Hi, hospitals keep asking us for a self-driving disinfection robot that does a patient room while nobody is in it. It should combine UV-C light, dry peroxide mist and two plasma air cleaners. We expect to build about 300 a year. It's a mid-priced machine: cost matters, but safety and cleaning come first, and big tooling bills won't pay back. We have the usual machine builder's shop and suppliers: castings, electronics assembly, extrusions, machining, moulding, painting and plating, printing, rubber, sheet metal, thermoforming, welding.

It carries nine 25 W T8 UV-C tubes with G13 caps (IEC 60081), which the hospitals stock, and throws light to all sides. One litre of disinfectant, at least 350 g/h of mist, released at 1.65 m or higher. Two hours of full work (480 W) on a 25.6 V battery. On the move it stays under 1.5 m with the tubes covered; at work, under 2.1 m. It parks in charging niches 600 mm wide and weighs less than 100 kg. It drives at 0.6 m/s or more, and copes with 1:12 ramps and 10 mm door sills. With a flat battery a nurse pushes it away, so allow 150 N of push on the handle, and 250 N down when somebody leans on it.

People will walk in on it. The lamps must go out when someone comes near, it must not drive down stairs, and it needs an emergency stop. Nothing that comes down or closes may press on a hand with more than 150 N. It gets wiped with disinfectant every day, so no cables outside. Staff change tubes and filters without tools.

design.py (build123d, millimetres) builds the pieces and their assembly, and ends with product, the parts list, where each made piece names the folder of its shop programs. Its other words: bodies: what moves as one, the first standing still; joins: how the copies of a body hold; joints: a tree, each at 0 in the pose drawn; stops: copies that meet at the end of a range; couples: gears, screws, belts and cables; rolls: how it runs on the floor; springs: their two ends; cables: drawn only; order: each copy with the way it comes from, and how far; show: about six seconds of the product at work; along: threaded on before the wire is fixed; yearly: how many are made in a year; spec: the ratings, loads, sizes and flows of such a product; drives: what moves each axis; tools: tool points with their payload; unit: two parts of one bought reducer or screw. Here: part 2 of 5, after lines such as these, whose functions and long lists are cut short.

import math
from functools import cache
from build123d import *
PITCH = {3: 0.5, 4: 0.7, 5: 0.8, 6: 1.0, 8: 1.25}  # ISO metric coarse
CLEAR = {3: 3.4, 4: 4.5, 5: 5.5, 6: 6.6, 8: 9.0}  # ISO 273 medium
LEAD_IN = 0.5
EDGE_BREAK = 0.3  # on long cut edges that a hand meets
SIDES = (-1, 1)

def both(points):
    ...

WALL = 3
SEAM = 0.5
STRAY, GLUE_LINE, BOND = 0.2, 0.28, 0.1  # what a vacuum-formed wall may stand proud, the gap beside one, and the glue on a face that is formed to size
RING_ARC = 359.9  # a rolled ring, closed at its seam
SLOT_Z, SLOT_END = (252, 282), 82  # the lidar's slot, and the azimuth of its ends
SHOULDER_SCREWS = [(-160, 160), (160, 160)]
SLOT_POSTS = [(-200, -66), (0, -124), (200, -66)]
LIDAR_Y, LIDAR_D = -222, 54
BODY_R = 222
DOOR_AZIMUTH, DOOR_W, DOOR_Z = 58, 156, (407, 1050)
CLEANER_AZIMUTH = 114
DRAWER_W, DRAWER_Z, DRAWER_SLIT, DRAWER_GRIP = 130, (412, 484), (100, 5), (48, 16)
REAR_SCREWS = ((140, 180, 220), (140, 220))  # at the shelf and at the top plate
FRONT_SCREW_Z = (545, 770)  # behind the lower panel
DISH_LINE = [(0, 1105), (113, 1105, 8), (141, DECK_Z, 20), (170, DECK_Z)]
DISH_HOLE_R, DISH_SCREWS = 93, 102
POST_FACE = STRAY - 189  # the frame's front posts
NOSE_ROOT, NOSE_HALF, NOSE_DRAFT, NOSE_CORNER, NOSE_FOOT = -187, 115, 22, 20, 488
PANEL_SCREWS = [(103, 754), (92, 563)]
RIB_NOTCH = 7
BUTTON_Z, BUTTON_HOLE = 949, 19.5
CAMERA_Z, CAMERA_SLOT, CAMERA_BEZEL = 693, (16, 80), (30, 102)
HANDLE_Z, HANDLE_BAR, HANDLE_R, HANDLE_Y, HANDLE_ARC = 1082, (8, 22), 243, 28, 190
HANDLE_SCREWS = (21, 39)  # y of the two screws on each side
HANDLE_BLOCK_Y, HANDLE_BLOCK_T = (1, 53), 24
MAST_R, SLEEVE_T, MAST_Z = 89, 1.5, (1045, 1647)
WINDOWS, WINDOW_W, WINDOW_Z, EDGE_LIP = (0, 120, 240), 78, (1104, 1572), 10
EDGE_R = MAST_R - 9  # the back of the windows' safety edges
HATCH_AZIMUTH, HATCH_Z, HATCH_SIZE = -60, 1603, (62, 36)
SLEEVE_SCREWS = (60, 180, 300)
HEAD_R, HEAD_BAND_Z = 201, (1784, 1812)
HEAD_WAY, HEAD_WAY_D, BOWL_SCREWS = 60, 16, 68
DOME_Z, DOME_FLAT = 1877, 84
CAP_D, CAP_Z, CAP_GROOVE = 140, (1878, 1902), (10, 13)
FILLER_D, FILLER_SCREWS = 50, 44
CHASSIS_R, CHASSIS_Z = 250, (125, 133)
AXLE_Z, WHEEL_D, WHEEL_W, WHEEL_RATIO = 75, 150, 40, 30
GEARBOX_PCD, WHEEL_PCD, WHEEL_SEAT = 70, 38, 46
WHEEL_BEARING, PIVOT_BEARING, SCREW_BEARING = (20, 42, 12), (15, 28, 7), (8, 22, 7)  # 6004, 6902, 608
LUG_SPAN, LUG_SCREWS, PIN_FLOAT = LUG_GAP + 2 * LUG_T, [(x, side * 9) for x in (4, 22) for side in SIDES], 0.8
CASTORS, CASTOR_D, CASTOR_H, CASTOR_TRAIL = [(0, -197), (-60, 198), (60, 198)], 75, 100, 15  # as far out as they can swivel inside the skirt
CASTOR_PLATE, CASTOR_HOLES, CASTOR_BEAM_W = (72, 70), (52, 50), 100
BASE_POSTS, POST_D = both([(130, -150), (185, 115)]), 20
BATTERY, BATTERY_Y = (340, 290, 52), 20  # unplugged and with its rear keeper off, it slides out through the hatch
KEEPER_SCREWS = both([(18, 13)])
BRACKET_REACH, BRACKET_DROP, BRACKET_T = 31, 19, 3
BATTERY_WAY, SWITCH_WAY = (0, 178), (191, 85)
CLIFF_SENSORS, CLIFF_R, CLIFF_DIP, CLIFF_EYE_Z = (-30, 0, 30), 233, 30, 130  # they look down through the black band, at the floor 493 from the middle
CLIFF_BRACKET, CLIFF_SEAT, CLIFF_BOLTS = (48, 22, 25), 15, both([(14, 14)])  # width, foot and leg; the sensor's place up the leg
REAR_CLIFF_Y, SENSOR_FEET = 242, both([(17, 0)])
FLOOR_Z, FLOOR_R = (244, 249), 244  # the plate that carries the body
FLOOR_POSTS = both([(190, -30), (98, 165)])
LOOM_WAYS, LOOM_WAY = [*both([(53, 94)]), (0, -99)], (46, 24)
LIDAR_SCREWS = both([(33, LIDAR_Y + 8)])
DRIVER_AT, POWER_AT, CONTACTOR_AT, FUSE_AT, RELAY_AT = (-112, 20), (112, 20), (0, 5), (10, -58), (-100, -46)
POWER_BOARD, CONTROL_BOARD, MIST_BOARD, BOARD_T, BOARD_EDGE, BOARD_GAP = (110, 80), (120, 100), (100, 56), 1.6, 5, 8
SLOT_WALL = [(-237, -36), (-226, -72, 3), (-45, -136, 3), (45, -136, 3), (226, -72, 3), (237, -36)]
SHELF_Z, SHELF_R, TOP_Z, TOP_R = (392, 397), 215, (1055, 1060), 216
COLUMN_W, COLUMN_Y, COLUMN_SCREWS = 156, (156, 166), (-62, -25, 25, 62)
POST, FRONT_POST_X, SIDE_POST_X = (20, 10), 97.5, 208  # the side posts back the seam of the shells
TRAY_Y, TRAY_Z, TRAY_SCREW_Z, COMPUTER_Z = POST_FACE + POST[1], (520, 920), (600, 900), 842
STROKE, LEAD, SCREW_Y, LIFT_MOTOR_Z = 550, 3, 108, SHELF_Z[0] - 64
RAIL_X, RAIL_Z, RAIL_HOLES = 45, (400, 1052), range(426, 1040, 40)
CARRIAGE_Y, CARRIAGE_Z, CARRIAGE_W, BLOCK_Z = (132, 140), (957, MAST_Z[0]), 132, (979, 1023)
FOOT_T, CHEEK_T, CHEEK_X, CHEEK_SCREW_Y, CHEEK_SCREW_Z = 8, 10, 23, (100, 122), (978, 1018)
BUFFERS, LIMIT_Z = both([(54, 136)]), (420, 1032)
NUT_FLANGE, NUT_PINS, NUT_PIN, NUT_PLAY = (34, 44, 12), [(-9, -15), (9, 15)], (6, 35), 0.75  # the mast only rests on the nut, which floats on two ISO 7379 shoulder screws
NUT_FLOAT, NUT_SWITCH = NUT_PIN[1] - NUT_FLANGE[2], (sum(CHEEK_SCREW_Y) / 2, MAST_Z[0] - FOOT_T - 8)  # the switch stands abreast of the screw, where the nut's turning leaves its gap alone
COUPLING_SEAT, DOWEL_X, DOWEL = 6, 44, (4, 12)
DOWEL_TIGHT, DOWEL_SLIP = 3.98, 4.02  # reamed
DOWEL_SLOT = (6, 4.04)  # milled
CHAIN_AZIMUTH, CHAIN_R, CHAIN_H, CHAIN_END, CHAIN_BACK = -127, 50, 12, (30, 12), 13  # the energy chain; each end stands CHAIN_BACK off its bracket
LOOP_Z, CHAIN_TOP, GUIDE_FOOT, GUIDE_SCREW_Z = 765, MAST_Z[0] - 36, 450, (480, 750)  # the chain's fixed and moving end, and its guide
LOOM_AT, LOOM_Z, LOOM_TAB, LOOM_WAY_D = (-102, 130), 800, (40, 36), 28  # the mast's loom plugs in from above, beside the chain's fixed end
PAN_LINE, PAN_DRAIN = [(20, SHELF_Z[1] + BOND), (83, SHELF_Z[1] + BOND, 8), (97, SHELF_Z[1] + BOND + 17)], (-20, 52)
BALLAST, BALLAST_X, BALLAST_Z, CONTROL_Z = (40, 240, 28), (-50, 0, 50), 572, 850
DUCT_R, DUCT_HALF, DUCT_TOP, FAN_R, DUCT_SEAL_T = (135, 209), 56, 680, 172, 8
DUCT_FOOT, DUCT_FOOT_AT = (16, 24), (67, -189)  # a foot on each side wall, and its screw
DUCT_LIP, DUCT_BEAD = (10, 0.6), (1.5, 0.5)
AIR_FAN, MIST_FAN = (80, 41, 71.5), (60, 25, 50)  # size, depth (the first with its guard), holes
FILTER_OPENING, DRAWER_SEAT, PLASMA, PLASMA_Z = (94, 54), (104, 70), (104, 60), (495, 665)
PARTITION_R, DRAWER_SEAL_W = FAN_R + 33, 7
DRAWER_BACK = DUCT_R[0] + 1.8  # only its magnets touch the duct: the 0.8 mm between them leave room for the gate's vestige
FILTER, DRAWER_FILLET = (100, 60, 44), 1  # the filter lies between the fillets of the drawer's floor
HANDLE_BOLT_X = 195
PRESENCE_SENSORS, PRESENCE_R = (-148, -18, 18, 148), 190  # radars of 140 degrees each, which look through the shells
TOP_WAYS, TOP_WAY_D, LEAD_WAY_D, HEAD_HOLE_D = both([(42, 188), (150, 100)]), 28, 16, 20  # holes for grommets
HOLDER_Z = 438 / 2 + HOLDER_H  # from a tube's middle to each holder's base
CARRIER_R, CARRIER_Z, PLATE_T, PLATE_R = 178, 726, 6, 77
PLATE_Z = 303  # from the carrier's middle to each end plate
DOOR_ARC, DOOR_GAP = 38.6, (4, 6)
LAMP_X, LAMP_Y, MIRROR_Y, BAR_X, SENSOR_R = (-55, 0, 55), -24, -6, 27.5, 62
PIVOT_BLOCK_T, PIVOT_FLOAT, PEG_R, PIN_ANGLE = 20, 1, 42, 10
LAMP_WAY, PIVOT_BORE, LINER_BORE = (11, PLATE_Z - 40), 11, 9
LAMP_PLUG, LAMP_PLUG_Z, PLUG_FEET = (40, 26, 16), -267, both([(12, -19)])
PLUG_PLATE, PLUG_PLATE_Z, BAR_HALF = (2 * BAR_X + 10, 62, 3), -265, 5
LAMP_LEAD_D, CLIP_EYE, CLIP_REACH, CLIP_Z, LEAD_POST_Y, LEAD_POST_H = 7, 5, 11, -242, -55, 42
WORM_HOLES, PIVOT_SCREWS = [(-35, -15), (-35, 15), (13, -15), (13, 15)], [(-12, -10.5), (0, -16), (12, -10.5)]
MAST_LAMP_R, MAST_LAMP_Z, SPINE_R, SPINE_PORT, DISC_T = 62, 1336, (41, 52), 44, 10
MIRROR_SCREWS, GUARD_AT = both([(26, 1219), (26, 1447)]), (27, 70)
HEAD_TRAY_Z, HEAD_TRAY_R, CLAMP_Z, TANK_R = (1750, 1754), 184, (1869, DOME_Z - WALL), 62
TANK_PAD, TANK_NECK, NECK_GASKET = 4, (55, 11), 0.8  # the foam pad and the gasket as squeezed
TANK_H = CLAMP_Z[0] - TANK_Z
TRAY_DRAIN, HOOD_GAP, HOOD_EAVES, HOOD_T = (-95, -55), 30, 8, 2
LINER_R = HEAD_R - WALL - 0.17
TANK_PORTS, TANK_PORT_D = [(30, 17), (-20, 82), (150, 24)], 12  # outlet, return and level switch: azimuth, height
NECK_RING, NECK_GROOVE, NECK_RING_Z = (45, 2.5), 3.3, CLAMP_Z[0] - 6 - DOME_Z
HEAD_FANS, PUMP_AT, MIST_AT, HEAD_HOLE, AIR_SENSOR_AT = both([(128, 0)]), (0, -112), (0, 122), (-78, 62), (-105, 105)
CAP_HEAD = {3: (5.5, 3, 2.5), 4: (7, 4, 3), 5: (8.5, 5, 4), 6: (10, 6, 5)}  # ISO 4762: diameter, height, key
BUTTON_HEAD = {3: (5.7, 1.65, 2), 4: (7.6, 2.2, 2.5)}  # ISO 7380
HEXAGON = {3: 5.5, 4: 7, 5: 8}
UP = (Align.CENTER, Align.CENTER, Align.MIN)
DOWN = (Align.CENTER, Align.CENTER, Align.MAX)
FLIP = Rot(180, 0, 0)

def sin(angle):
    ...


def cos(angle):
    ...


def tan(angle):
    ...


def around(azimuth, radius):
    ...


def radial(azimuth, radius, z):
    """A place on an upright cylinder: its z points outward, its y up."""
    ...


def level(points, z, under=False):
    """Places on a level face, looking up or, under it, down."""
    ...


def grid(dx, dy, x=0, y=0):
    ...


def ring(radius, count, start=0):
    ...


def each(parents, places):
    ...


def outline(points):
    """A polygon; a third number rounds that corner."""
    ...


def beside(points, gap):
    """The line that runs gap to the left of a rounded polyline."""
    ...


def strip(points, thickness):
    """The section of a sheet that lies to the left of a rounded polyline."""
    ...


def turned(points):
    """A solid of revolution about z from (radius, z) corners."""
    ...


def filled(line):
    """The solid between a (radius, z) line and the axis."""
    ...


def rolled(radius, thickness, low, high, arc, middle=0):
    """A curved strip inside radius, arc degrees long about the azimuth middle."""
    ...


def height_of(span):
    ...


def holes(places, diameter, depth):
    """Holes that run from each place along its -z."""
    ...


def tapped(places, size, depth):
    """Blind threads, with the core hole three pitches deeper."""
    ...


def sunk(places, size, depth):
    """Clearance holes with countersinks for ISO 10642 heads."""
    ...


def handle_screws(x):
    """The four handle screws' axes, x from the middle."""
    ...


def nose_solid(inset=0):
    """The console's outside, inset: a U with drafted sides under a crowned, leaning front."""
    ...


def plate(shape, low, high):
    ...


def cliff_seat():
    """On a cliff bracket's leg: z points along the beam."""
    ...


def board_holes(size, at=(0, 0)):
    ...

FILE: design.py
def castor_pad(length, width, castors):
    """Flat bar between the chassis and the castors' plates. Its length runs along z, and its y points to the rear."""
    thick = CHASSIS_Z[0] - CASTOR_H
    with BuildPart() as pad:
        Box(thick, width, length)
        holes([Pos(thick / 2, y, z) * Rot(0, 90, 0) for x, _ in castors for z, y in grid(*CASTOR_HOLES, x, (width - CASTOR_PLATE[1]) / 2)], CLEAR[6], thick)
    return pad.part


def make_castor_block():
    return castor_pad(*CASTOR_PLATE, CASTORS[:1])


def make_castor_beam():
    return castor_pad(math.dist(*CASTORS[1:]) + CASTOR_PLATE[0], CASTOR_BEAM_W, CASTORS[1:])


def make_cliff_bracket():
    """Its leg leans outward, and aims a cliff sensor at the floor ahead."""
    width, foot, leg = CLIFF_BRACKET
    section = strip([(-leg * sin(CLIFF_DIP), leg * cos(CLIFF_DIP)), (0, 0, 4), (foot, 0)], 2)
    with BuildPart() as bracket:
        with BuildSketch(Plane.YZ):
            add(section)
        extrude(amount=width / 2, both=True)
        holes(level(CLIFF_BOLTS, 2), CLEAR[4], 2)
        holes(each([cliff_seat()], level(SENSOR_FEET, 0)), 3, 2)
    return bracket.part


def round_post(length):
    with BuildPart() as post:
        Cylinder(POST_D / 2, length, align=UP)
        tapped([Pos(0, 0, length), FLIP], 5, 13)
    return post.part


def make_base_post():
    return round_post(FLOOR_Z[0] - CHASSIS_Z[1])


def make_floor_post():
    return round_post(SHELF_Z[0] - FLOOR_Z[1])


def make_battery_keeper():
    """Its foot is screwed to the chassis, and its lip lies over the battery's edge."""
    top = BATTERY[2] + 0.5
    section = strip([(-14, top), (0, top, 2), (0, 0, 4), (21, 0)], 2)
    with BuildPart() as keeper:
        with BuildSketch(Plane.YZ):
            add(section)
        extrude(amount=30, both=True)
        holes(level(KEEPER_SCREWS, 2), CLEAR[5], 2)
    return keeper.part


def make_cover_bracket():
    """Screwed to a plate at its origin; its leg turns away from the plate, against a cover."""
    face = -BRACKET_REACH + STRAY + 0.05
    section = strip([(face + BRACKET_T, -BRACKET_DROP - 6), (face + BRACKET_T, -BRACKET_T, BRACKET_T), (9, -BRACKET_T)], BRACKET_T)
    with BuildPart() as bracket:
        with BuildSketch(Plane.YZ):
            add(section)
        extrude(amount=8, both=True)
        holes([Pos()], CLEAR[5], BRACKET_T)
        holes([radial(0, -face, -BRACKET_DROP)], 3, BRACKET_T)
    return bracket.part


def floor_screws():
    """The feet of the wheel driver, the contactor, the fuse holder and the safety relay."""
    feet = ((CONTACTOR_AT, 0, 32), (FUSE_AT, 30, 0), (RELAY_AT, 52, 0))
    return grid(112, 56, *DRIVER_AT) + [(x + s * dx, y + s * dy) for (x, y), dx, dy in feet for s in SIDES]


def make_floor_plate():
    top = FLOOR_Z[1]
    with BuildPart() as floor:
        with BuildSketch(Plane.XY.offset(FLOOR_Z[0])):
            Circle(FLOOR_R)
            with Locations((0, LIDAR_Y - 15)):
                SlotOverall(LIDAR_D + 31, LIDAR_D + 1, rotation=90, mode=Mode.SUBTRACT)
            with Locations((0, SCREW_Y + 3)):
                Circle(25, mode=Mode.SUBTRACT)
            with Locations(*LOOM_WAYS):
                RectangleRounded(*LOOM_WAY, 6, mode=Mode.SUBTRACT)
            with Locations(BATTERY_WAY):
                Circle(24, mode=Mode.SUBTRACT)
            with Locations(SWITCH_WAY):
                Circle(14, mode=Mode.SUBTRACT)
        extrude(amount=top - FLOOR_Z[0])
        sunk(level(BASE_POSTS, top), 5, 5)
        sunk(level(LIDAR_SCREWS, top), 3, 5)
        holes(level(FLOOR_POSTS, top), CLEAR[5], 5)
        holes(level(SHOULDER_SCREWS + SLOT_POSTS + floor_screws(), top), 4, 5)
        holes(level(board_holes(POWER_BOARD, POWER_AT), top), 3, 5)
    return floor.part


def make_slot_wall():
    return plate(strip(SLOT_WALL, 1.5), SLOT_Z[0] + SEAM, SLOT_Z[1])


def make_slot_roof():
    edge = outline([(-250, -30), (-250, -250), (250, -250), (250, -30), (214, -30), (206, -54), (38, -114), (-38, -114), (-206, -54), (-214, -30)])
    with BuildPart() as roof:
        with BuildSketch(Plane.XY.offset(SLOT_Z[1])):
            Circle(240)
            add(edge, mode=Mode.INTERSECT)
        extrude(amount=2)
        holes(level(SLOT_POSTS, SLOT_Z[1] + 2), CLEAR[4], 2)
    return roof.part


def carrier_places():
    """Each lamp carrier's middle, open: its -y points outward."""
    return [Rot(0, 0, side * DOOR_AZIMUTH) * Pos(0, -CARRIER_R, CARRIER_Z) for side in SIDES]


def worm_places(z):
    return [Pos(*around(side * DOOR_AZIMUTH, CARRIER_R), z) * Rot(0, 0, 90 - side * 90) for side in SIDES]


def cleaner_places():
    return [Rot(0, 0, side * CLEANER_AZIMUTH) for side in SIDES]


def post_places():
    return [Pos(side * FRONT_POST_X, POST_FACE + POST[1] / 2, 0) * Rot(0, 0, 90 - side * 90) for side in SIDES] + [Pos(side * SIDE_POST_X, 0, 0) for side in SIDES]


def upright_screws():
    """Where the posts and the lift's column meet the shelf and the top plate."""
    return [(at.position.X, at.position.Y) for at in post_places()] + [(x, sum(COLUMN_Y) / 2) for x in COLUMN_SCREWS]


def block_screws():
    return both([(21, SCREW_Y)])


def motor_pillars():
    return grid(66, 44, 0, SCREW_Y)


def fan_screws(fan, x=0, y=0):
    return [(x + s * fan[2] / 2, y + s * fan[2] / 2) for s in SIDES]


def duct_screws():
    return both([(35, -DUCT_R[0] + 11), DUCT_FOOT_AT])


def handle_bolts():
    return [(HANDLE_BOLT_X, y) for y in HANDLE_SCREWS]


def dowel_seats(top, depth):
    """A hole for the left dowel and a slot for the right one, which takes up the scatter of their distance."""
    left, right = dowel_points()
    holes(level([left], top), DOWEL_SLIP, depth)
    with BuildSketch(Plane.XY.offset(top), mode=Mode.PRIVATE) as slot:
        with Locations(right):
            SlotOverall(*DOWEL_SLOT)
    extrude(slot.sketch, amount=-depth, mode=Mode.SUBTRACT)


def make_shelf():
    (low, top), depth = SHELF_Z, height_of(SHELF_Z)
    with BuildPart() as shelf:
        with BuildSketch(Plane.XY.offset(low)):
            Circle(SHELF_R)
            Circle(70, mode=Mode.SUBTRACT)
            with Locations(*each(cleaner_places(), [Pos(0, -FAN_R)])):
                RectangleRounded(AIR_FAN[0] - 4, DRAWER_SEAT[1] - 8, 24, mode=Mode.SUBTRACT)
            with Locations(*both([(46, 206)]), (0, -142)):
                RectangleRounded(60, 60, 8, mode=Mode.SUBTRACT)  # ways for the looms
        extrude(amount=depth)
        holes(worm_places(top), PIVOT_BEARING[1] + 1, depth)  # each lower pivot passes with its bearing on
        holes(level([(0, SCREW_Y)], top), 18, depth)
        holes(level(FLOOR_POSTS + upright_screws(), top), CLEAR[5], depth)
        dowel_seats(top, depth)
        holes(each(worm_places(top), level(WORM_HOLES, 0)) + level(motor_pillars(), top), CLEAR[4], depth)
        holes(each(cleaner_places(), level(fan_screws(AIR_FAN, 0, -FAN_R) + duct_screws(), top)) + level(block_screws(), top), 4, depth)
        holes(level([around(a, BODY_R - WALL - BRACKET_REACH) for a in REAR_SCREWS[0]], top), 5, depth)
    return shelf.part


def carrier_sensors(z):
    return each(carrier_places(), [Pos(side * SENSOR_R, 0, z - CARRIER_Z) for side in SIDES])


def carrier_pins():
    """Hard stops just beyond open and shut; between them the carrier's peg swings inward."""
    return each(carrier_places(), level(both([around(90 - PIN_ANGLE, PEG_R)]), TOP_Z[1] - CARRIER_Z))


def presence_places():
    """Under the top plate; x points outward."""
    return [Rot(0, 0, a - 90) * Pos(PRESENCE_R, 0, TOP_Z[0]) * FLIP for a in PRESENCE_SENSORS]


def make_top_plate():
    (low, top), depth = TOP_Z, height_of(TOP_Z)
    with BuildPart() as lid:
        with BuildSketch(Plane.XY.offset(low)):
            Circle(TOP_R)
            Circle(DISH_HOLE_R, mode=Mode.SUBTRACT)
            with Locations((0, -TOP_R)):
                RectangleRounded(80, 140, 10, mode=Mode.SUBTRACT)  # room for the stop button
            with Locations(*TOP_WAYS):
                Circle(TOP_WAY_D / 2, mode=Mode.SUBTRACT)
        extrude(amount=depth)
        holes(worm_places(top), 22, depth)
        holes(level([(0, SCREW_Y)], top), 18, depth)
        holes(level(upright_screws(), top), CLEAR[5], depth)
        dowel_seats(top, depth)
        holes(each(presence_places(), level(SENSOR_FEET, 0)), 3, depth)
        holes(each(worm_places(top), level(WORM_HOLES, 0)) + level(block_screws() + ring(DISH_SCREWS, 4, 45), top) + lead_posts(), 4, depth)
        holes(carrier_pins() + level(both(handle_bolts()) + [around(a, BODY_R - WALL - BRACKET_REACH) for a in REAR_SCREWS[1]], top), 5, depth)
        holes(carrier_sensors(top), 8, depth)  # M8 x 1
    return lid.part


def make_frame_post():
    with BuildPart() as post:
        with Locations((0, 0, SHELF_Z[1])):
            Box(*POST, TOP_Z[0] - SHELF_Z[1], align=UP)
        tapped([Pos(0, 0, TOP_Z[0]), Pos(0, 0, SHELF_Z[1]) * FLIP], 5, 14)
        spots = [(x - FRONT_POST_X, z) for x, z in PANEL_SCREWS] + [(0, z) for z in TRAY_SCREW_Z]
        holes([Pos(x, -POST[1] / 2, z) * Rot(90, 0, 0) for x, z in spots], 4, POST[1])
    return post.part


def facing(points, y, back=False):
    """Places on an upright face that looks to the front, or to the back."""
    return [Pos(x, y, z) * (Rot(90, 180, 0) if back else Rot(90, 0, 0)) for x, z in points]


def rail_screws():
    return both([(RAIL_X, z) for z in RAIL_HOLES[::3]])


def ballast_screws():
    return [(x, BALLAST_Z + s * (BALLAST[1] / 2 + 6)) for x in BALLAST_X for s in SIDES]


def loop_screws(x):
    return [Pos(x, sum(COLUMN_Y) / 2, z) * Rot(0, -90, 0) for z in GUIDE_SCREW_Z]


def chain_ends():
    """The energy chain's fixed and moving end: the chain hangs toward -z, and the bracket lies toward +y."""
    turn = Rot(0, 0, CHAIN_AZIMUTH)
    return [turn * Pos(0, -2 * CHAIN_R, LOOP_Z) * Rot(0, 0, 180), turn * Pos(0, 0, CHAIN_TOP)]


def chain_screws(y):
    return facing(both([(10, CHAIN_END[1] / 2)]), y, True)


def hanger_screws(z):
    return level(both([(9, 27)]), z - CHAIN_TOP, True)


def make_loop_bracket():
    """Carries the fixed end of the energy chain, and backs its hanging run; the tab on top takes the loom's socket."""
    face, end = -COLUMN_W / 2, chain_ends()[0]
    tip = (end * Pos(-18, CHAIN_BACK)).position
    knee = tip.Y + (face - tip.X) * tan(CHAIN_AZIMUTH)
    guide = plate(strip([(tip.X, tip.Y), (face, knee, 4), (face, COLUMN_Y[1])], 2), GUIDE_FOOT, LOOP_Z + CHAIN_END[1])
    tab = strip([(face, LOOP_Z), (face, LOOM_Z, 4), (face - LOOM_TAB[0], LOOM_Z)], 2)
    with BuildPart() as bracket:
        add(guide)
        with BuildSketch(Plane.XZ.offset(-LOOM_AT[1])):
            add(tab)
        extrude(amount=LOOM_TAB[1] / 2, both=True)
        holes(level([LOOM_AT], LOOM_Z), BUTTON_HOLE, 2)
        holes(loop_screws(face - 2), CLEAR[4], 2)
        holes(each([end], chain_screws(CHAIN_BACK + 3)), CLEAR[3], 4)
    return bracket.part


def make_chain_hanger():
    """Holds the moving end of the chain under the mast's grommet."""
    top = MAST_Z[0] - FOOT_T
    section = strip([(34, top - CHAIN_TOP), (CHAIN_BACK, top - CHAIN_TOP, 4), (CHAIN_BACK, 0)], 2)
    with BuildPart() as hanger:
        with BuildSketch(Plane.YZ):
            add(section)
        extrude(amount=CHAIN_END[0] / 2, both=True)
        holes(hanger_screws(top - 2), CLEAR[4], 2)
        holes(chain_screws(CHAIN_BACK + 2), CLEAR[3], 2)
    return hanger.part


def make_drip_pan():
    """Takes what runs down the mast or through the deck's opening: 0.3 litres, drained to the floor."""
    (r0, z0, _), (r1, z1) = PAN_LINE[1:]
    skin, room = filled(PAN_LINE), filled(beside([*PAN_LINE[:2], (2 * r1 - r0, 2 * z1 - z0)], WALL))
    with BuildPart() as pan:
        add(skin)
        add(room, mode=Mode.SUBTRACT)
        holes(level([PAN_DRAIN], z0 + WALL), 6, WALL)
    return pan.part


def dowel_points():
    return both([(DOWEL_X, sum(COLUMN_Y) / 2)])


def dowel_places():
    """In the column's ends: they set the top plate's bearings over the shelf's."""
    return level(dowel_points(), SHELF_Z[1], True) + level(dowel_points(), TOP_Z[0])


def make_column():
    front, back = COLUMN_Y
    with BuildPart() as column:
        with BuildSketch(Plane.XZ.offset(-back)):
            with Locations((0, (SHELF_Z[1] + TOP_Z[0]) / 2)):
                Rectangle(COLUMN_W, TOP_Z[0] - SHELF_Z[1])
            with Locations((0, 750), (0, 958)):
                RectangleRounded(56, 70, 10, mode=Mode.SUBTRACT)
        extrude(amount=back - front)
        holes(facing(rail_screws() + board_holes(CONTROL_BOARD, (0, CONTROL_Z)), front), 3, 10)
        holes(facing(ballast_screws(), front), 4, 10)
        holes(facing([(0, z) for z in LIMIT_Z], front), 8, 10)  # M8 x 1
        tapped(loop_screws(-COLUMN_W / 2), 4, 10)
        ends = [(x, (front + back) / 2) for x in COLUMN_SCREWS]
        tapped(level(ends, TOP_Z[0]) + level(ends, SHELF_Z[1], True), 5, 14)
        holes(dowel_places(), DOWEL_TIGHT, 10)
    return column.part


def bearing_seat(bearing, depth, top):
    holes([Pos(0, 0, top)], bearing[1], depth)
    with Locations((0, 0, top)):
        Cone(bearing[1] / 2, bearing[1] / 2 + LEAD_IN, LEAD_IN, align=DOWN, mode=Mode.SUBTRACT)
    holes([Pos(0, 0, top)], bearing[1] - 4, 30)


def make_screw_block():
    """Holds a pair of 608 bearings against a plate."""
    with BuildPart() as block:
        with BuildSketch():
            RectangleRounded(54, 30, 4)
        extrude(amount=-17)
        bearing_seat(SCREW_BEARING, 2 * SCREW_BEARING[2], 0)
        holes(level(both([(21, 0)]), 0), CLEAR[4], 17)
    return block.part


def make_pivot_block():
    """A 6902 bearing floats in each upper one; the lower two bear the carriers on a shim, and carry the worm gearmotors."""
    with BuildPart() as block:
        with BuildSketch():
            with Locations((-11, 0)):
                RectangleRounded(58, 40, 4)
        extrude(amount=-PIVOT_BLOCK_T)
        bearing_seat(PIVOT_BEARING, PIVOT_BEARING[2] + 2 * PIVOT_FLOAT, 0)
        holes(level(WORM_HOLES, 0), CLEAR[4], PIVOT_BLOCK_T)
    return block.part


def make_motor_plate():
    with BuildPart() as mount:
        with BuildSketch(Plane.XY.offset(LIFT_MOTOR_Z)):
            RectangleRounded(80, 58, 7)
            Circle(12.7, mode=Mode.SUBTRACT)
        extrude(amount=4)
        holes(level([(x, y - SCREW_Y) for x, y in motor_pillars()] + ring(17.5, 4, 45), LIFT_MOTOR_Z + 4), CLEAR[4], 4)
    return mount.part


def block_bolts():
    return [p for side in SIDES for z in BLOCK_Z for p in grid(25, 20, side * RAIL_X, z)]


def make_carriage_plate():
    with BuildPart() as carriage:
        with BuildSketch(Plane.XZ.offset(-CARRIAGE_Y[1])):
            with Locations((0, sum(CARRIAGE_Z) / 2)):
                RectangleRounded(CARRIAGE_W, CARRIAGE_Z[1] - CARRIAGE_Z[0], 3)
        extrude(amount=CARRIAGE_Y[1] - CARRIAGE_Y[0])
        holes(facing(block_bolts(), CARRIAGE_Y[0]), CLEAR[3], 8)
        holes(facing(both([(CHEEK_X, z) for z in CHEEK_SCREW_Z]), CARRIAGE_Y[0]), CLEAR[5], 8)
    return carriage.part


def make_cheek():
    top, back = MAST_Z[0] - FOOT_T, CARRIAGE_Y[0]
    face = outline([(back, top), (58, top), (58, top - 12, 4), (back - 24, 965, 4), (back, 965)])
    with BuildPart() as cheek:
        with BuildSketch(Plane.YZ):
            add(face)
        extrude(amount=CHEEK_T / 2, both=True)
        tapped(level([(0, y) for y in CHEEK_SCREW_Y], top), 5, 10)
        tapped(facing([(0, z) for z in CHEEK_SCREW_Z], back, True), 5, 10)
        holes([Pos(CHEEK_T / 2, *NUT_SWITCH) * Rot(0, 90, 0)], 8, CHEEK_T)  # M8 x 1
    return cheek.part


def nut_screws():
    return [(x, y + SCREW_Y) for x, y in NUT_PINS]


def spine_screws():
    return ring(SPINE_PORT, 3, 60)


def make_mast_foot():
    top = MAST_Z[0]
    with BuildPart() as foot:
        with BuildSketch(Plane.XY.offset(top - FOOT_T)):
            Circle(MAST_R)
            with Locations((0, CARRIAGE_Y[0] / 2)):
                Rectangle(76, CARRIAGE_Y[0])
        extrude(amount=FOOT_T)
        holes([Pos(0, 0, top)], 32, FOOT_T)
        holes(level([around(HATCH_AZIMUTH, HEAD_WAY)], top), HEAD_WAY_D, FOOT_T)
        holes(level([(0, SCREW_Y)], top), 15, FOOT_T)
        holes(level(spine_screws() + both([(CHEEK_X, y) for y in CHEEK_SCREW_Y]), top), CLEAR[5], FOOT_T)
        holes(level(nut_screws(), top), 5, FOOT_T)
        holes(each(chain_ends()[1:], hanger_screws(top - FOOT_T)), 4, FOOT_T)
    return foot.part

def make_mast_disc():
    """Centres the sleeve at each end of the spine."""
    r = MAST_R - SLEEVE_T - 0.25
    with BuildPart() as disc:
        with BuildSketch():
            Circle(r)
            Circle(LOOM_WAY_D / 2, mode=Mode.SUBTRACT)
            with Locations(*ring(64, 6, 30)):
                Circle(13, mode=Mode.SUBTRACT)
        extrude(amount=DISC_T)
        holes(level([around(HATCH_AZIMUTH, HEAD_WAY)], DISC_T), HEAD_WAY_D, DISC_T)
        sunk(level(spine_screws(), DISC_T), 5, DISC_T)
        holes(level(ring(BOWL_SCREWS, 3), DISC_T), 5, DISC_T)
        tapped([radial(a, r, DISC_T / 2) for a in SLEEVE_SCREWS], 3, 9)
    return disc.part


def spine_section():
    """Three flats for the reflectors, and a screw port in each corner."""
    with BuildSketch() as section:
        for inset, mode in ((0, Mode.ADD), (3, Mode.SUBTRACT)):
            flat, corner = SPINE_R[0] - inset, SPINE_R[1] - inset
            half = (corner - flat * cos(60)) / sin(60)
            Polygon(*[(x * cos(a) + flat * sin(a), x * sin(a) - flat * cos(a)) for a in WINDOWS for x in (-half, half)], align=None, mode=mode)
        with Locations(*spine_screws()):
            Circle(6.5)
            Circle(2.1, mode=Mode.SUBTRACT)
    return section.sketch


def window_places():
    return [Rot(0, 0, a) for a in WINDOWS]


def cage_places():
    """The two lamp brackets of a window: z points away from the tube."""
    return [Pos(0, 0, MAST_LAMP_Z) * Rot(0, 90 - way * 90, 0) * Pos(0, 0, HOLDER_Z) for way in SIDES]


def cage_screws(radius):
    return each(window_places(), each(cage_places(), facing(both([(22, 16)]), -radius)))


def spine_ways():
    """Where the lamp leads leave the spine."""
    return each(window_places(), each(cage_places(), facing([(0, 36)], -SPINE_R[0])))


def make_spine():
    low, top = MAST_Z[0] + DISC_T, MAST_Z[1] - DISC_T
    bar = plate(spine_section(), low, top)
    with BuildPart() as spine:
        add(bar)
        holes(level(spine_screws(), top) + level(spine_screws(), low, True), 5, 16)
        holes(cage_screws(SPINE_R[0]) + each(window_places(), facing(MIRROR_SCREWS, -SPINE_R[0])), 3, 3.5)
        holes(spine_ways(), LEAD_WAY_D, 4)
    return spine.part


def mast_reflector_as_cut():
    section = strip([(38, -76), (32, -SPINE_R[0], 2), (-32, -SPINE_R[0], 2), (-38, -76)], 1)
    trough = plate(section, MAST_LAMP_Z - HOLDER_Z + 4, WINDOW_Z[1] - EDGE_LIP - 1)
    with BuildPart() as reflector:
        add(trough)
        holes(facing(MIRROR_SCREWS, -SPINE_R[0] - 1), CLEAR[3], 1)
    return reflector.part


def make_mast_reflector():
    """Its two long edges lie in the window, and are broken."""
    trough = mast_reflector_as_cut()
    with BuildPart() as reflector:
        add(trough)
        chamfer(reflector.edges().filter_by(Axis.Z).sort_by(Axis.Y)[:4], EDGE_BREAK)
    return reflector.part


def holder_holes(points, z, depth):
    """For each lamp holder: its peg, which takes the leads, and its screw."""
    holes(level(points, z), 8.3, depth)
    holes(level([(x, y + 10.5) for x, y in points], z), CLEAR[3], depth)


def make_mast_bracket():
    section = strip([(-79, 0), (-SPINE_R[0], 0, 3), (-SPINE_R[0], 24)], 1.5)
    with BuildPart() as bracket:
        with BuildSketch(Plane.YZ):
            add(section)
        extrude(amount=36, both=True)
        Cylinder(EDGE_R - SEAM, 60, mode=Mode.INTERSECT)
        holder_holes([(0, -MAST_LAMP_R)], 1.5, 1.5)
        holes(level(both([(GUARD_AT[0], -GUARD_AT[1])]), 1.5), 3.1, 1.5)
        holes(facing(both([(22, 16)]), -SPINE_R[0] - 1.5), CLEAR[3], 1.5)
    return bracket.part


def make_guard_rod():
    with BuildPart() as rod:
        Cylinder(1.5, 2 * HOLDER_Z + 6)
    return rod.part


def end_places():
    """The two ends of a lamp carrier: z points away from the tubes."""
    return [FLIP * Rot(0, 0, 180), Pos()]


def make_end_plate():
    with BuildPart() as end:
        with BuildSketch():
            Circle(PLATE_R)
            with Locations((0, -CARRIER_R)):
                Circle(BODY_R - WALL, mode=Mode.INTERSECT)
            with Locations((0, 13)):
                Circle(84, mode=Mode.INTERSECT)
        extrude(amount=PLATE_T)
        holes([Pos(0, 0, PLATE_T)], 12, PLATE_T)
        holes(level(PIVOT_SCREWS, PLATE_T), CLEAR[4], PLATE_T)
        holes(level(both([(BAR_X, 0)]), PLATE_T), CLEAR[5], PLATE_T)
        holes(level([(SENSOR_R, 0), (PEG_R, 0)], PLATE_T), 5, PLATE_T)
    return end.part


def bracket_screws():
    return both([(BAR_X, HOLDER_Z - 12)])


def make_tie_bar():
    with BuildPart() as bar:
        Box(2 * BAR_HALF, 2 * BAR_HALF, 2 * PLATE_Z)
        tapped([Pos(0, 0, PLATE_Z), Pos(0, 0, -PLATE_Z) * FLIP], 5, 13)
        holes(facing([(0, way * z) for way in SIDES for z in (bracket_screws()[0][1], PLUG_PLATE_Z)], -BAR_HALF), 3, 2 * BAR_HALF)
    return bar.part


def pivot_line():
    journal, seat = PIVOT_BEARING[0] / 2 + 0.005, TOP_Z[1] + PIVOT_FLOAT - CARRIER_Z - PLATE_Z - PLATE_T
    return [(PIVOT_BORE / 2, 0), (20, 0), (20, 5), (9.5, 5), (9.5, seat), (journal, seat), (journal, seat + 15.5), (journal - LEAD_IN, seat + 16), (3, seat + 16), (3, seat + 4), (PIVOT_BORE / 2, seat + 4)]


def hollow_pivot_line():
    line = pivot_line()
    return [*line[:-3], (PIVOT_BORE / 2, line[-3][1])]


def make_hollow_pivot():
    """The upper pivot: bored through for the lamp lead and its liner."""
    blank = turned(hollow_pivot_line())
    with BuildPart() as pivot:
        add(blank)
        holes(level(PIVOT_SCREWS, 5), 4, 5)
    return pivot.part


def make_carrier_pivot():
    """The lower pivot: its D-hole takes the worm gearmotor's shaft."""
    blank = turned(pivot_line())
    with BuildPart() as pivot:
        add(blank)
        with BuildSketch():
            Circle(4.04)
            with Locations((3.04, 0)):
                Rectangle(4, 10, align=(Align.MIN, Align.CENTER), mode=Mode.SUBTRACT)
        extrude(amount=50, mode=Mode.SUBTRACT)
        holes(level(PIVOT_SCREWS, 5), 4, 5)
    return pivot.part


def make_carrier_reflector():
    section = strip([(-71.5, 24), (-66, MIRROR_Y, 2), (66, MIRROR_Y, 2), (71.5, 24)], 1)
    mirror_sheet = plate(section, -PLATE_Z + SEAM, PLATE_Z - SEAM)
    with BuildPart() as reflector:
        add(mirror_sheet)
        holes(each(end_places(), facing(bracket_screws(), MIRROR_Y)), CLEAR[3], 1)
        holes(each(end_places()[1:], facing([LAMP_WAY], MIRROR_Y)), LEAD_WAY_D, 1)  # for the upper holders' leads
        with BuildSketch(Plane.XZ):
            with Locations((0, PLUG_PLATE_Z)):
                RectangleRounded(2 * BAR_X - 9, PLUG_PLATE[1], 3)  # plug and clip are reached by this window, behind the lower sloping mirror
        extrude(amount=-MIRROR_Y, mode=Mode.SUBTRACT)
        holes(facing(both([(56, z) for z in range(-135, 60, 14)]), MIRROR_Y), 6.5, 1)  # cooling
    return reflector.part


def plug_seat():
    return facing([(0, LAMP_PLUG_Z)], BAR_HALF)


def clip_seat():
    """It puts the clip's eye on the carrier's axis."""
    return facing([(-CLIP_REACH, CLIP_Z)], BAR_HALF)


def plug_plate_screws():
    return facing(both([(BAR_X, PLUG_PLATE_Z)]), BAR_HALF + PLUG_PLATE[2], True)


def make_plug_plate():
    """Screwed across the tie bars at a carrier's foot, it holds the lamp plug and the clip that turns the lead."""
    with BuildPart() as mount:
        with BuildSketch(Plane.XZ.offset(-BAR_HALF)):
            with Locations((0, PLUG_PLATE_Z)):
                RectangleRounded(*PLUG_PLATE[:2], 3)
        extrude(amount=-PLUG_PLATE[2])
        holes(plug_plate_screws(), CLEAR[3], PLUG_PLATE[2])
        holes(each(plug_seat(), level(PLUG_FEET, 0)), 3, PLUG_PLATE[2])
        holes(clip_seat(), 4, PLUG_PLATE[2])
    return mount.part


def lead_posts():
    """On the top plate, beside each lamp lead: x points to the lead."""
    return [Pos(side * (CARRIER_R * sin(DOOR_AZIMUTH) + CLIP_REACH), LEAD_POST_Y, TOP_Z[1]) * Rot(0, 0, 90 + side * 90) for side in SIDES]


def lead_clips():
    """For each lamp lead, the clip in its carrier and the one on the frame."""
    return [at for carrier, post in zip(carrier_places(), lead_posts()) for at in (carrier * clip_seat()[0], post * Pos(0, 0, LEAD_POST_H))]


def make_lamp_bracket():
    """A shelf for three holders, and the sloping mirror that hides their leads."""
    shelf, edge = HOLDER_Z, PLATE_Z - 1.5
    section = strip([(-60, edge), (-37, shelf, 2.5), (MIRROR_Y - 1, shelf, 1.5), (MIRROR_Y - 1, shelf - 20)], 1)
    taper = outline([(-64, shelf - 25), (64, shelf - 25), (64, shelf - 4), (69, shelf - 4), (69, shelf + 6), (40, edge + 2), (-40, edge + 2), (-69, shelf + 6), (-69, shelf - 4), (-64, shelf - 4)])
    with BuildPart() as bracket:
        with BuildSketch(Plane.YZ):
            add(section)
        extrude(amount=70, both=True)
        with BuildSketch(Plane.XZ):
            add(taper)
        extrude(amount=70, mode=Mode.INTERSECT)
        holder_holes([(x, LAMP_Y) for x in LAMP_X], shelf + 1, 1)
        holes(facing(bracket_screws(), MIRROR_Y - 1), CLEAR[3], 1)
    return bracket.part


def make_door():
    return rolled(BODY_R, WALL, DOOR_Z[0] + DOOR_GAP[0], DOOR_Z[1] - DOOR_GAP[1], DOOR_ARC)


def computer_screws():
    return grid(100, 100, 0, COMPUTER_Z)


def camera_screws():
    return [(0, CAMERA_Z + s * 22.5) for s in SIDES]


def make_front_tray():
    front = TRAY_Y
    with BuildPart() as tray:
        with BuildSketch(Plane.XZ.offset(-front - 2)):
            with Locations((0, sum(TRAY_Z) / 2)):
                RectangleRounded(2 * FRONT_POST_X + POST[0], TRAY_Z[1] - TRAY_Z[0], 5)
            with Locations(*both([(48, 693)]), (0, 605)):
                RectangleRounded(44, 70, 8, mode=Mode.SUBTRACT)
        extrude(amount=2)
        holes(facing(both([(FRONT_POST_X, z) for z in TRAY_SCREW_Z]) + computer_screws() + [(0, z) for z in FRONT_SCREW_Z], front), CLEAR[4], 2)
        holes(facing(camera_screws(), front), CLEAR[3], 2)
    return tray.part


def panel_rib(x, z):
    """Bonded across the lower panel; its two bosses pass the shell and are screwed to the posts."""
    room = nose_solid(WALL)
    flank = math.degrees(math.atan2(x, max(NOSE_FOOT + NOSE_HALF - z, 0)))  # the way that the panel's flank looks, from straight down
    with BuildPart() as rib:
        with Locations((0, -215, z)):
            Box(2 * x, 70, 6)
        Cylinder(BODY_R + 1, 1000, align=UP, rotation=(0, 0, 90), mode=Mode.SUBTRACT)
        with Locations(*facing(both([(x, z)]), POST_FACE)):
            Cylinder(7, 60, align=UP)
        add(room, mode=Mode.INTERSECT)
        holes(facing(both([(x, z)]), POST_FACE - 65), 9, 60)
        holes(facing(both([(x, z)]), POST_FACE - 5), CLEAR[4], 5)
        with Locations(*[seat * Rot(0, 0, side * flank) for side, seat in zip(SIDES, facing(both([(x, z)]), POST_FACE - 5))]):
            Box(RIB_NOTCH, 10, 60, align=(Align.CENTER, Align.MAX, Align.MIN), mode=Mode.SUBTRACT)  # opens each counterbore where its wall would run out to a feather edge
    return rib.part


def make_upper_rib():
    return panel_rib(*PANEL_SCREWS[0])


def make_lower_rib():
    return panel_rib(*PANEL_SCREWS[1])


def make_handle_block():
    """Reaches out through the rear shell and seats the handle, metal on metal; turned over, it serves the other side."""
    seat = HANDLE_R - HANDLE_BAR[0] / 2
    with BuildPart() as block:
        with BuildSketch(Plane.XY.offset(-HANDLE_BLOCK_T / 2)):
            with Locations((-12, HANDLE_BLOCK_Y[0])):
                Rectangle(80, height_of(HANDLE_BLOCK_Y), align=(Align.MIN, Align.MIN))
            with Locations((-HANDLE_BOLT_X, HANDLE_Y)):
                Circle(seat, mode=Mode.INTERSECT)
        extrude(amount=HANDLE_BLOCK_T)
        holes(level([(0, y) for y in HANDLE_SCREWS], HANDLE_BLOCK_T / 2), CLEAR[5], HANDLE_BLOCK_T)
        tapped([Pos(-HANDLE_BOLT_X, 0, -HANDLE_Z) * at for at in handle_screws(seat)[2:]], 5, 14)
    return block.part


def make_handle_riser():
    height = HANDLE_Z - HANDLE_BLOCK_T / 2 - TOP_Z[1]
    with BuildPart() as riser:
        with BuildSketch():
            RectangleRounded(24, 40, 3)
        extrude(amount=height)
        holes(level([(0, y - sum(HANDLE_SCREWS) / 2) for y in HANDLE_SCREWS], height), CLEAR[5], height)
    return riser.part


def plasma_screws():
    return grid(80, 140, 0, sum(PLASMA_Z) / 2)


def make_duct():
    """Carries the plasma module; back and side walls each stand on a foot."""
    inner, outer = DUCT_R
    walls = strip([(DUCT_HALF + 1, -outer), (DUCT_HALF + 1, -inner, 2), (-DUCT_HALF - 1, -inner, 2), (-DUCT_HALF - 1, -outer)], 1)
    sides = plate(walls, SHELF_Z[1] + 4, DUCT_TOP - 4)
    back = strip([(-inner + 20, SHELF_Z[1] + 1), (-inner, SHELF_Z[1] + 1, 1), (-inner, DUCT_TOP, 2), (-BODY_R, DUCT_TOP)], 1)
    foot = strip([(DUCT_HALF, SHELF_Z[1] + 4), (DUCT_HALF, SHELF_Z[1], 2), (DUCT_HALF + 1 + DUCT_FOOT[0], SHELF_Z[1])], 1)
    feet = [foot, mirror(foot, Plane.YZ)]
    with BuildPart() as duct:
        with BuildSketch(Plane.YZ):
            add(back)
        extrude(amount=DUCT_HALF - 3, both=True)
        Cylinder(BODY_R - WALL - 2, DUCT_TOP + 1, align=UP, mode=Mode.INTERSECT)
        add(sides)
        with BuildSketch(Plane.XZ.offset(-DUCT_FOOT_AT[1])):
            add(feet)
        extrude(amount=DUCT_FOOT[1] / 2, both=True)
        holes(level(duct_screws(), SHELF_Z[1] + 1), CLEAR[4], 1)
        holes(facing(plasma_screws(), -inner, True), CLEAR[4], 1)
        holes(facing([(0, PLASMA_Z[1] - 40)], -inner, True), 12, 1)
    return duct.part


def mouth_frame(radius, depth, near, far):
    """A curved frame inside radius, from near to far beside the duct's sides and top."""
    band, half = rolled(radius, depth, SHELF_Z[1] + 4, DUCT_TOP + far, 40), DUCT_HALF + 1
    with BuildPart() as frame:
        add(band)
        Box(2 * (half + far), 2 * BODY_R, 3 * DUCT_TOP, mode=Mode.INTERSECT)
        Box(2 * (half + near), 2 * BODY_R, 2 * (DUCT_TOP + near), mode=Mode.SUBTRACT)
    return frame.part


def make_duct_seal():
    """A lip seal round the duct's mouth, drawn as the rear shell lays it over by 4 mm: it presses too lightly to lift the shell's edge. Its bead lies beside the drawer's front."""
    (reach, thick), (wide, high), shell = DUCT_LIP, DUCT_BEAD, BODY_R - WALL
    stem, lip = mouth_frame(shell - high, DUCT_SEAL_T - high, 0, thick), mouth_frame(shell - high, thick, 0, reach)
    bead = mouth_frame(shell, high + thick, reach - wide, reach)
    with BuildPart() as seal:
        add([stem, lip, bead])
    return seal.part


def make_air_baffle():
    """Closes the duct round the plasma module, so that the air from the intake has to go through it."""
    with BuildPart() as baffle:
        with BuildSketch(Plane.XY.offset(PLASMA_Z[0])):
            Circle(BODY_R - WALL - 1)
            with Locations((0, -DUCT_R[0] - 4)):
                Rectangle(2 * DUCT_HALF - 1, 100, align=(Align.CENTER, Align.MAX), mode=Mode.INTERSECT)
            with Locations((0, -DUCT_R[0] - 1)):
                Rectangle(PLASMA[0] + 2 * GLUE_LINE, PLASMA[1], align=(Align.CENTER, Align.MAX), mode=Mode.SUBTRACT)
        extrude(amount=WALL)
    return baffle.part


def drafted_wall(plan, low, high, thickness):
    """A moulded wall inside plan, with half a degree of draft on each face."""
    room = offset(plan, -thickness + (high - low) * tan(0.5), kind=Kind.INTERSECTION)
    with BuildPart() as wall:
        with BuildSketch(Plane.XY.offset(low)):
            add(plan)
        extrude(amount=high - low, taper=0.5)
        with BuildSketch(Plane.XY.offset(high)):
            add(room)
        extrude(amount=high - low, dir=(0, 0, -1), taper=0.5, mode=Mode.SUBTRACT)
    return wall.part


def make_drawer_seat():
    """A collar round the fan's hole, on which the filter drawer slides."""
    return drafted_wall(outline([(i * DRAWER_SEAT[0] / 2, j * DRAWER_SEAT[1] / 2 - FAN_R, 12) for i, j in ((-1, -1), (1, -1), (1, 1), (-1, 1))]), SHELF_Z[1], DRAWER_Z[0] + 1, WALL)


def magnet_places():
    return facing(both([(30, DRAWER_Z[0] + 26)]), -DUCT_R[0] - 1)


def drawer_moulding():
    """A box for the filter behind a front that closes the shell; a partition shuts the finger pocket off from the air's way."""
    low, top, back = DRAWER_Z[0] + 1, DRAWER_Z[1] - 1, -DRAWER_BACK
    floor, half, wide, lean = low + WALL, DUCT_HALF - 1.5, DRAWER_W / 2 - 1, (top - low - WALL) * tan(0.6)
    plan = outline([(-half, back, 5), (-half, -BODY_R - 9), (half, -BODY_R - 9), (half, back, 5)])
    walls = drafted_wall(plan, floor, top, 3.2)
    (slit, shallow), (grip, deep) = [(width / 2, top - depth) for width, depth in (DRAWER_SLIT, DRAWER_GRIP)]
    right = [(wide, low, WALL), (wide, floor + 0.1), (wide - lean, top, 3), (slit, top, 1.5), (slit - 1, shallow, 2), (grip + 3, shallow, 3), (grip - 2, deep, 8)]
    face = outline([*right, *[(-p[0], *p[1:]) for p in right[::-1]]])
    skin = [(BODY_R, low), (BODY_R, floor), (BODY_R - lean, top)]
    front, inside = turned([*skin, (BODY_R - 3.5 + 1.7 * lean, top), (BODY_R - 3.5, floor), (BODY_R - 3.5, low)]), filled(skin)
    with BuildPart() as drawer:
        with BuildSketch(Plane.XZ.offset(200)):
            add(face)
        extrude(amount=30)
        add(front, mode=Mode.INTERSECT)
        with BuildSketch(Plane.XY.offset(low)):
            add(plan)
            with Locations((0, -FAN_R)):
                RectangleRounded(*FILTER_OPENING, 6, mode=Mode.SUBTRACT)
        extrude(amount=WALL)
        add(walls)
        add(inside, mode=Mode.INTERSECT)
        with BuildSketch(Plane.XY.offset(floor)):
            with Locations((0, -PARTITION_R)):
                Rectangle(2 * half - 2, 2.8)
        extrude(amount=top - floor, taper=0.5)
        fillet([e for e in drawer.edges() if e.is_interior], DRAWER_FILLET)
    return drawer.part


def make_filter_drawer():
    """Two magnets stand out of its back and hold it to the duct."""
    moulding = drawer_moulding()
    with BuildPart() as drawer:
        add(moulding)
        holes([at * FLIP for at in magnet_places()], 8.1, 5)
    return drawer.part


def make_drawer_seal():
    """A foam frame under the plasma module, drawn as the drawer's rim squeezes it, from 16 to 12 mm: the filter draws only through the module."""
    back, front = DUCT_R[0] + 1.5, PARTITION_R + DRAWER_SEAL_W / 2
    with BuildPart() as seal:
        with BuildSketch(Plane.XY.offset(PLASMA_Z[0])):
            with Locations((0, -(back + front) / 2)):
                Rectangle(2 * DUCT_HALF - 1, front - back)
                Rectangle(2 * DUCT_HALF - 1 - 2 * DRAWER_SEAL_W, front - back - 2 * DRAWER_SEAL_W, mode=Mode.SUBTRACT)
        extrude(amount=DRAWER_Z[1] - 1.3 - PLASMA_Z[0])
    return seal.part


def make_wiper():
    with BuildPart() as wiper:
        with BuildSketch(Plane.XY.offset(DISH_LINE[0][1] - WALL)):
            Circle(111)
            Circle(MAST_R + 1.3, mode=Mode.SUBTRACT)
        extrude(amount=-3)
        holes(level(ring(DISH_SCREWS, 4, 45), DISH_LINE[0][1]), 9, 6)  # the standoffs pass it
    return wiper.part


def pump_screws():
    return [(PUMP_AT[0] + s * 24, PUMP_AT[1]) for s in SIDES]


def air_sensor_screws():
    return [(AIR_SENSOR_AT[0], AIR_SENSOR_AT[1] + s * 25) for s in SIDES]


def tank_pillars():
    return ring(BOWL_SCREWS, 3, 60)


def make_head_tray():
    low, top = HEAD_TRAY_Z
    with BuildPart() as tray:
        with BuildSketch(Plane.XY.offset(low)):
            Circle(HEAD_TRAY_R)
            with Locations(*HEAD_FANS):
                Circle(28, mode=Mode.SUBTRACT)
            with Locations(HEAD_HOLE):
                Circle(HEAD_HOLE_D / 2, mode=Mode.SUBTRACT)
        extrude(amount=top - low)
        holes(level(ring(BOWL_SCREWS, 3), top), CLEAR[5], 4)
        holes(level(tank_pillars(), top), 5, 4)
        holes(level([TRAY_DRAIN], top), 6, 4)
        holes(level([p for at in HEAD_FANS for p in fan_screws(MIST_FAN, *at)], top), 4, 4)
        holes(level(pump_screws() + air_sensor_screws() + board_holes(MIST_BOARD, MIST_AT), top), 3, 4)
    return tray.part


def make_tray_seal():
    """Gripping the tray's edge, it presses on the bowl: the fans' air can leave only by the outlets, and a leak only by the drain."""
    (low, top), r = HEAD_TRAY_Z, HEAD_TRAY_R
    return turned([(r - 4, low - 1.5), (r + 3.3, low - 1.5), (r + 7.8, top + 1.5), (r - 4, top + 1.5), (r - 4, top), (r, top), (r, low), (r - 4, low)])


def make_board_hood():
    """Sheds drips past the mist board."""
    with BuildPart() as hood:
        with BuildSketch():
            RectangleRounded(MIST_BOARD[0] + 2 * HOOD_EAVES, MIST_BOARD[1] + 2 * HOOD_EAVES, 6)
        extrude(amount=HOOD_T)
        holes(level(board_holes(MIST_BOARD), HOOD_T), CLEAR[3], HOOD_T)
    return hood.part


def tank_solid(inset=0, height=TANK_H):
    shoulder, neck = TANK_H - TANK_NECK[1] - inset, TANK_NECK[0] / 2 - inset
    return filled([(5, inset), (TANK_R - inset, inset, 8 - inset), (TANK_R - inset, shoulder, 8 - inset), (neck, shoulder, 3 + inset), (neck, height)])


def make_tank():
    """One litre. Its neck is bored over 14 mm for the O-ring, with a lead-in."""
    skin, room = tank_solid(), tank_solid(WALL)
    with BuildPart() as tank:
        add(skin)
        add(room, mode=Mode.SUBTRACT)
        holes([Pos(0, 0, TANK_H)], FILLER_D, TANK_NECK[1] + WALL)
        with Locations((0, 0, TANK_H)):
            Cone(FILLER_D / 2, FILLER_D / 2 + 0.8, 0.8, align=DOWN, mode=Mode.SUBTRACT)
        holes([radial(a, TANK_R + 1, z) for a, z in TANK_PORTS], TANK_PORT_D, 6)
    return tank.part


def make_tank_clamp():
    low, top = CLAMP_Z
    with BuildPart() as clamp:
        with BuildSketch(Plane.XY.offset(low)):
            Circle(78)
            Circle(FILLER_D / 2 + 0.5, mode=Mode.SUBTRACT)
        extrude(amount=top - low)
        sunk(level(tank_pillars(), top), 5, 5)
        holes(level(ring(BOWL_SCREWS, 3), top), 10, 5)  # the driver reaches the tray's screws through these
        holes(level(ring(FILLER_SCREWS, 4, 45), top), 4, 5)
    return clamp.part


def filler_line():
    r, top, root = FILLER_D / 2 - 0.2, CAP_Z[1] - 4 - DOME_Z, FILLER_D / 2 - 0.8 * NECK_RING[1]
    low, high = NECK_RING_Z - NECK_GROOVE / 2, NECK_RING_Z + NECK_GROOVE / 2
    return [(20, -20), (r - 0.8, -20), (r, -18), (r, low), (root, low), (root, high), (r, high), (r, NECK_GASKET), (52, NECK_GASKET), (52, 5), (28.5, 5), (28.5, 8), (30, 8), (30, top - 1.5), (28.5, top), (20, top)]


def make_filler_neck():
    """Clamps the dome; M60 x 2 for the cap, and a spigot whose O-ring is squeezed 20% in the tank's mouth."""
    blank = turned(filler_line())
    with BuildPart() as neck:
        add(blank)
        holes(level(ring(FILLER_SCREWS, 4, 45), 5), CLEAR[4], 5)
    return neck.part


def make_neck_gasket():
    """1 mm thick; the neck's flange squeezes it by a fifth."""
    blank = make_ring(FILLER_D + 1, 104, 1)
    with BuildPart() as gasket:
        add(blank)
        holes(level(ring(FILLER_SCREWS, 4, 45), 1), CLEAR[4], 1)
    return gasket.part


def make_band_liner():
    """Laps bowl, status band and dome from inside."""
    return rolled(LINER_R, 2, HEAD_BAND_Z[0] - 5, HEAD_BAND_Z[1] + 3, RING_ARC, 90)


def bare_board(size):
    with BuildPart() as board:
        with BuildSketch():
            RectangleRounded(*size, 2)
        extrude(amount=BOARD_T)
        holes(level(board_holes(size), BOARD_T), 3.2, BOARD_T)
    return board.part


def make_power_board():
    return bare_board(POWER_BOARD)


def make_control_board():
    return bare_board(CONTROL_BOARD)


def make_mist_board():
    return bare_board(MIST_BOARD)


def screw(head, size, length, key, top):
    body = turned([(0, -length), (size / 2 - 0.6 * PITCH[size], -length), (size / 2, 0.6 * PITCH[size] - length), *head, (0, top)])
    with BuildPart() as bolt:
        add(body)
        with BuildSketch(Plane.XY.offset(top)):
            RegularPolygon(key / 2, 6, major_radius=False)
        extrude(amount=-0.35 * size, mode=Mode.SUBTRACT)
    return bolt.part


@cache
def make_cap_screw(size, length):
    d, h, key = CAP_HEAD[size]
    return screw([(size / 2, 0), (d / 2, 0), (d / 2, h)], size, length, key, h)


@cache
def make_button_screw(size, length):
    d, h, key = BUTTON_HEAD[size]
    return screw([(size / 2, 0), (d / 2, 0), (d / 2, 0.25 * h), (0.3 * d, h)], size, length, key, h)


@cache
def make_sunk_screw(size, length):
    return screw([(size / 2, -0.62 * size), (1.12 * size, 0)], size, length, 0.6 * size, 0)


@cache
def make_standoff(size, length, stud=0):
    """Hexagonal, tapped at the top; at the bottom a stud, or tapped too."""
    with BuildPart() as pillar:
        with BuildSketch():
            RegularPolygon(HEXAGON[size] / 2, 6, major_radius=False)
        extrude(amount=length)
        holes([Pos(0, 0, length)] + [FLIP] * (not stud), size, standoff_depth(size, length))
        if stud:
            Cylinder(size / 2, stud, align=DOWN)
    return pillar.part


def make_tapping_screw():
    """ISO 7049 ST2.9 x 9.5."""
    return filled([(0.3, -9.5), (1.45, -7.2), (1.45, 0), (2.75, 0), (2.75, 1.4), (1.8, 2.4)])


def make_locking_nut():
    """ISO 7040 M6."""
    with BuildPart() as nut:
        with BuildSketch():
            RegularPolygon(5, 6, major_radius=False)
        extrude(amount=5.2)
        Cylinder(4.5, 7, align=UP)
        holes([Pos(0, 0, 7)], 6, 7)
    return nut.part


def make_neck_ring():
    """Stretched 2% onto its groove."""
    with BuildPart() as seal:
        Torus(FILLER_D / 2 - 0.3 * NECK_RING[1], NECK_RING[1] / 2)
    return seal.part


def standoff_depth(size, length):
    return min(2.5 * size, length - 2)


def make_ring(bore, outside, height):
    return turned([(bore / 2, 0), (outside / 2, 0), (outside / 2, height), (bore / 2, height)])


def make_inner_ring(bearing):
    bore, outside, width = bearing
    r, land = bore / 2, bore / 2 + 0.16 * (outside - bore)
    return turned([(r + 0.3, 0), (land, 0), (land, width), (r + 0.3, width), (r, width - 0.3), (r, 0.3)])


def make_outer_ring(bearing):
    bore, outside, width = bearing
    r, land = outside / 2, bore / 2 + 0.16 * (outside - bore) + 0.05
    return turned([(land, 0), (r - 0.3, 0), (r, 0.3), (r, width - 0.3), (r - 0.3, width), (land, width)])


def make_clip(groove, outside, thickness, gap):
    with BuildPart() as clip:
        with BuildSketch():
            Circle(outside / 2)
            Circle(groove / 2, mode=Mode.SUBTRACT)
            Rectangle(outside, gap, align=(Align.MIN, Align.CENTER), mode=Mode.SUBTRACT)
        extrude(amount=thickness)
    return clip.part


def make_pivot_pin():
    """From its head at z = 0 down; the groove takes a DIN 6799 clip."""
    grip, r = LUG_SPAN + PIN_FLOAT, 4.98
    return filled([(r - LEAD_IN, -grip - 4), (r, -grip - 3.5), (r, -grip - 1.1), (4, -grip - 1.1), (4, -grip), (r, -grip), (r, 0), (7, 0), (7, 2.5), (6.5, 3)])


def make_set_screw(size, length):
    return screw([(size / 2, 0)], size, length, size / 2, 0)


def make_dowel():
    r, length = DOWEL[0] / 2, DOWEL[1]
    return filled([(r - 0.2, 0), (r, 0.6), (r, length - 0.6), (r - 0.2, length)])


def make_nut_pin():
    """ISO 7379, 6 x 35 with an M5 thread; z = 0 is the face of its shoulder."""
    r, length = NUT_PIN[0] / 2 - 0.01, NUT_PIN[1]
    return screw([(2.5, 0), (r, 0), (r, length), (5, length), (5, length + 4.5)], 5, 9.5, 3, length + 4.5)


def make_buffer(diameter, height):
    return filled([(0.42 * diameter, -height), (diameter / 2, 0)])


def make_magnet():
    return filled([(3.85, 0), (4, 0.15), (4, 2.85), (3.85, 3)])


def make_arm_bush():
    return turned([(5.02, -10), (6.025, -10), (6.025, 0), (9, 0), (9, 0.95), (5.02, 0.95)])


def make_wheel_gearbox():
    """Two planetary stages; its pilot retains the outer rings of the wheel's bearings."""
    case = turned([(6.1, 0), (17.5, 0), (17.5, 7), (20.48, 7), (20.98, 6.5), (20.98, 0), (28, 0), (28, -62), (8.2, -62), (8.2, -30), (20.2, -30), (20.2, -12), (6.1, -12)])
    with BuildPart() as gearbox:
        with BuildSketch():
            RectangleRounded(62, 62, 6)
            Circle(25, mode=Mode.SUBTRACT)
        extrude(amount=-12)
        add(case)
        holes(level(ring(GEARBOX_PCD / 2, 4, 45), 0), 5, 12)
    return gearbox.part


def make_wheel_gearbox_output():
    carrier = turned([(0, -29.8), (20, -29.8), (20, -12.1), (5.99, -12.1), (5.99, 25.5), (5.5, 26), (0, 26)])
    with BuildPart() as output:
        add(carrier)
        with Locations((5.5, 0, 15)):
            Box(4, 3.98, 18)  # DIN 6885 key
    return output.part


def make_wheel_stator():
    return turned([(4.05, -114), (28, -114), (28, -108), (27, -108), (27, -68), (28, -68), (28, -62), (4.05, -62), (4.05, -68), (14, -68), (14, -108), (4.05, -108)])


def make_wheel_rotor():
    """Sun pinion, magnets, brake hub and encoder disc on one shaft."""
    return turned([(0, -30.2), (8, -30.2), (8, -61.8), (4, -61.8), (4, -68.1), (13.5, -68.1), (13.5, -107.9), (4, -107.9), (4, -116), (17, -116), (17, -119), (3, -119), (3, -143), (13, -143), (13, -144), (0, -144)])


def make_wheel_brake():
    case = turned([(17.5, -114), (23, -114), (23, -139), (3.5, -139), (3.5, -119.2), (17.5, -119.2)])
    with BuildPart() as brake:
        add(case)
        with Locations((0, 34, -132)):
            Box(10, 26, 3)  # the hand release lever
        with Locations((0, 34, -117)):
            Box(10, 26, 4)  # the stop for the Bowden cable's sheath
        holes([Pos(0, 42, -115)], 4, 4)
    return brake.part


def make_wheel_encoder():
    return turned([(15, -139), (19, -139), (19, -152, 2), (0, -152), (0, -146), (15, -146)])


def make_wheel_rim():
    inner, outer, r = WHEEL_SEAT - 9, WHEEL_SEAT - 9 + WHEEL_W, WHEEL_D / 2 - 12
    blank = turned([(12.5, WHEEL_SEAT), (r - 6, WHEEL_SEAT, 4), (r - 5, inner), (r, inner), (r, outer), (r - 5, outer), (r - 6, WHEEL_SEAT + 8, 4), (12.5, WHEEL_SEAT + 8)])
    with BuildPart() as rim:
        add(blank)
        holes(level(ring(WHEEL_PCD / 2, 4, 45), WHEEL_SEAT + 8), CLEAR[5], 8)
        holes(level(ring(39, 6), WHEEL_SEAT + 8), 20, 8)
    return rim.part


def make_wheel_tread():
    inner, outer, r = WHEEL_SEAT - 9, WHEEL_SEAT - 9 + WHEEL_W, WHEEL_D / 2
    return turned([(r - 12, inner), (r, inner, 5), (r, outer, 5), (r - 12, outer)])
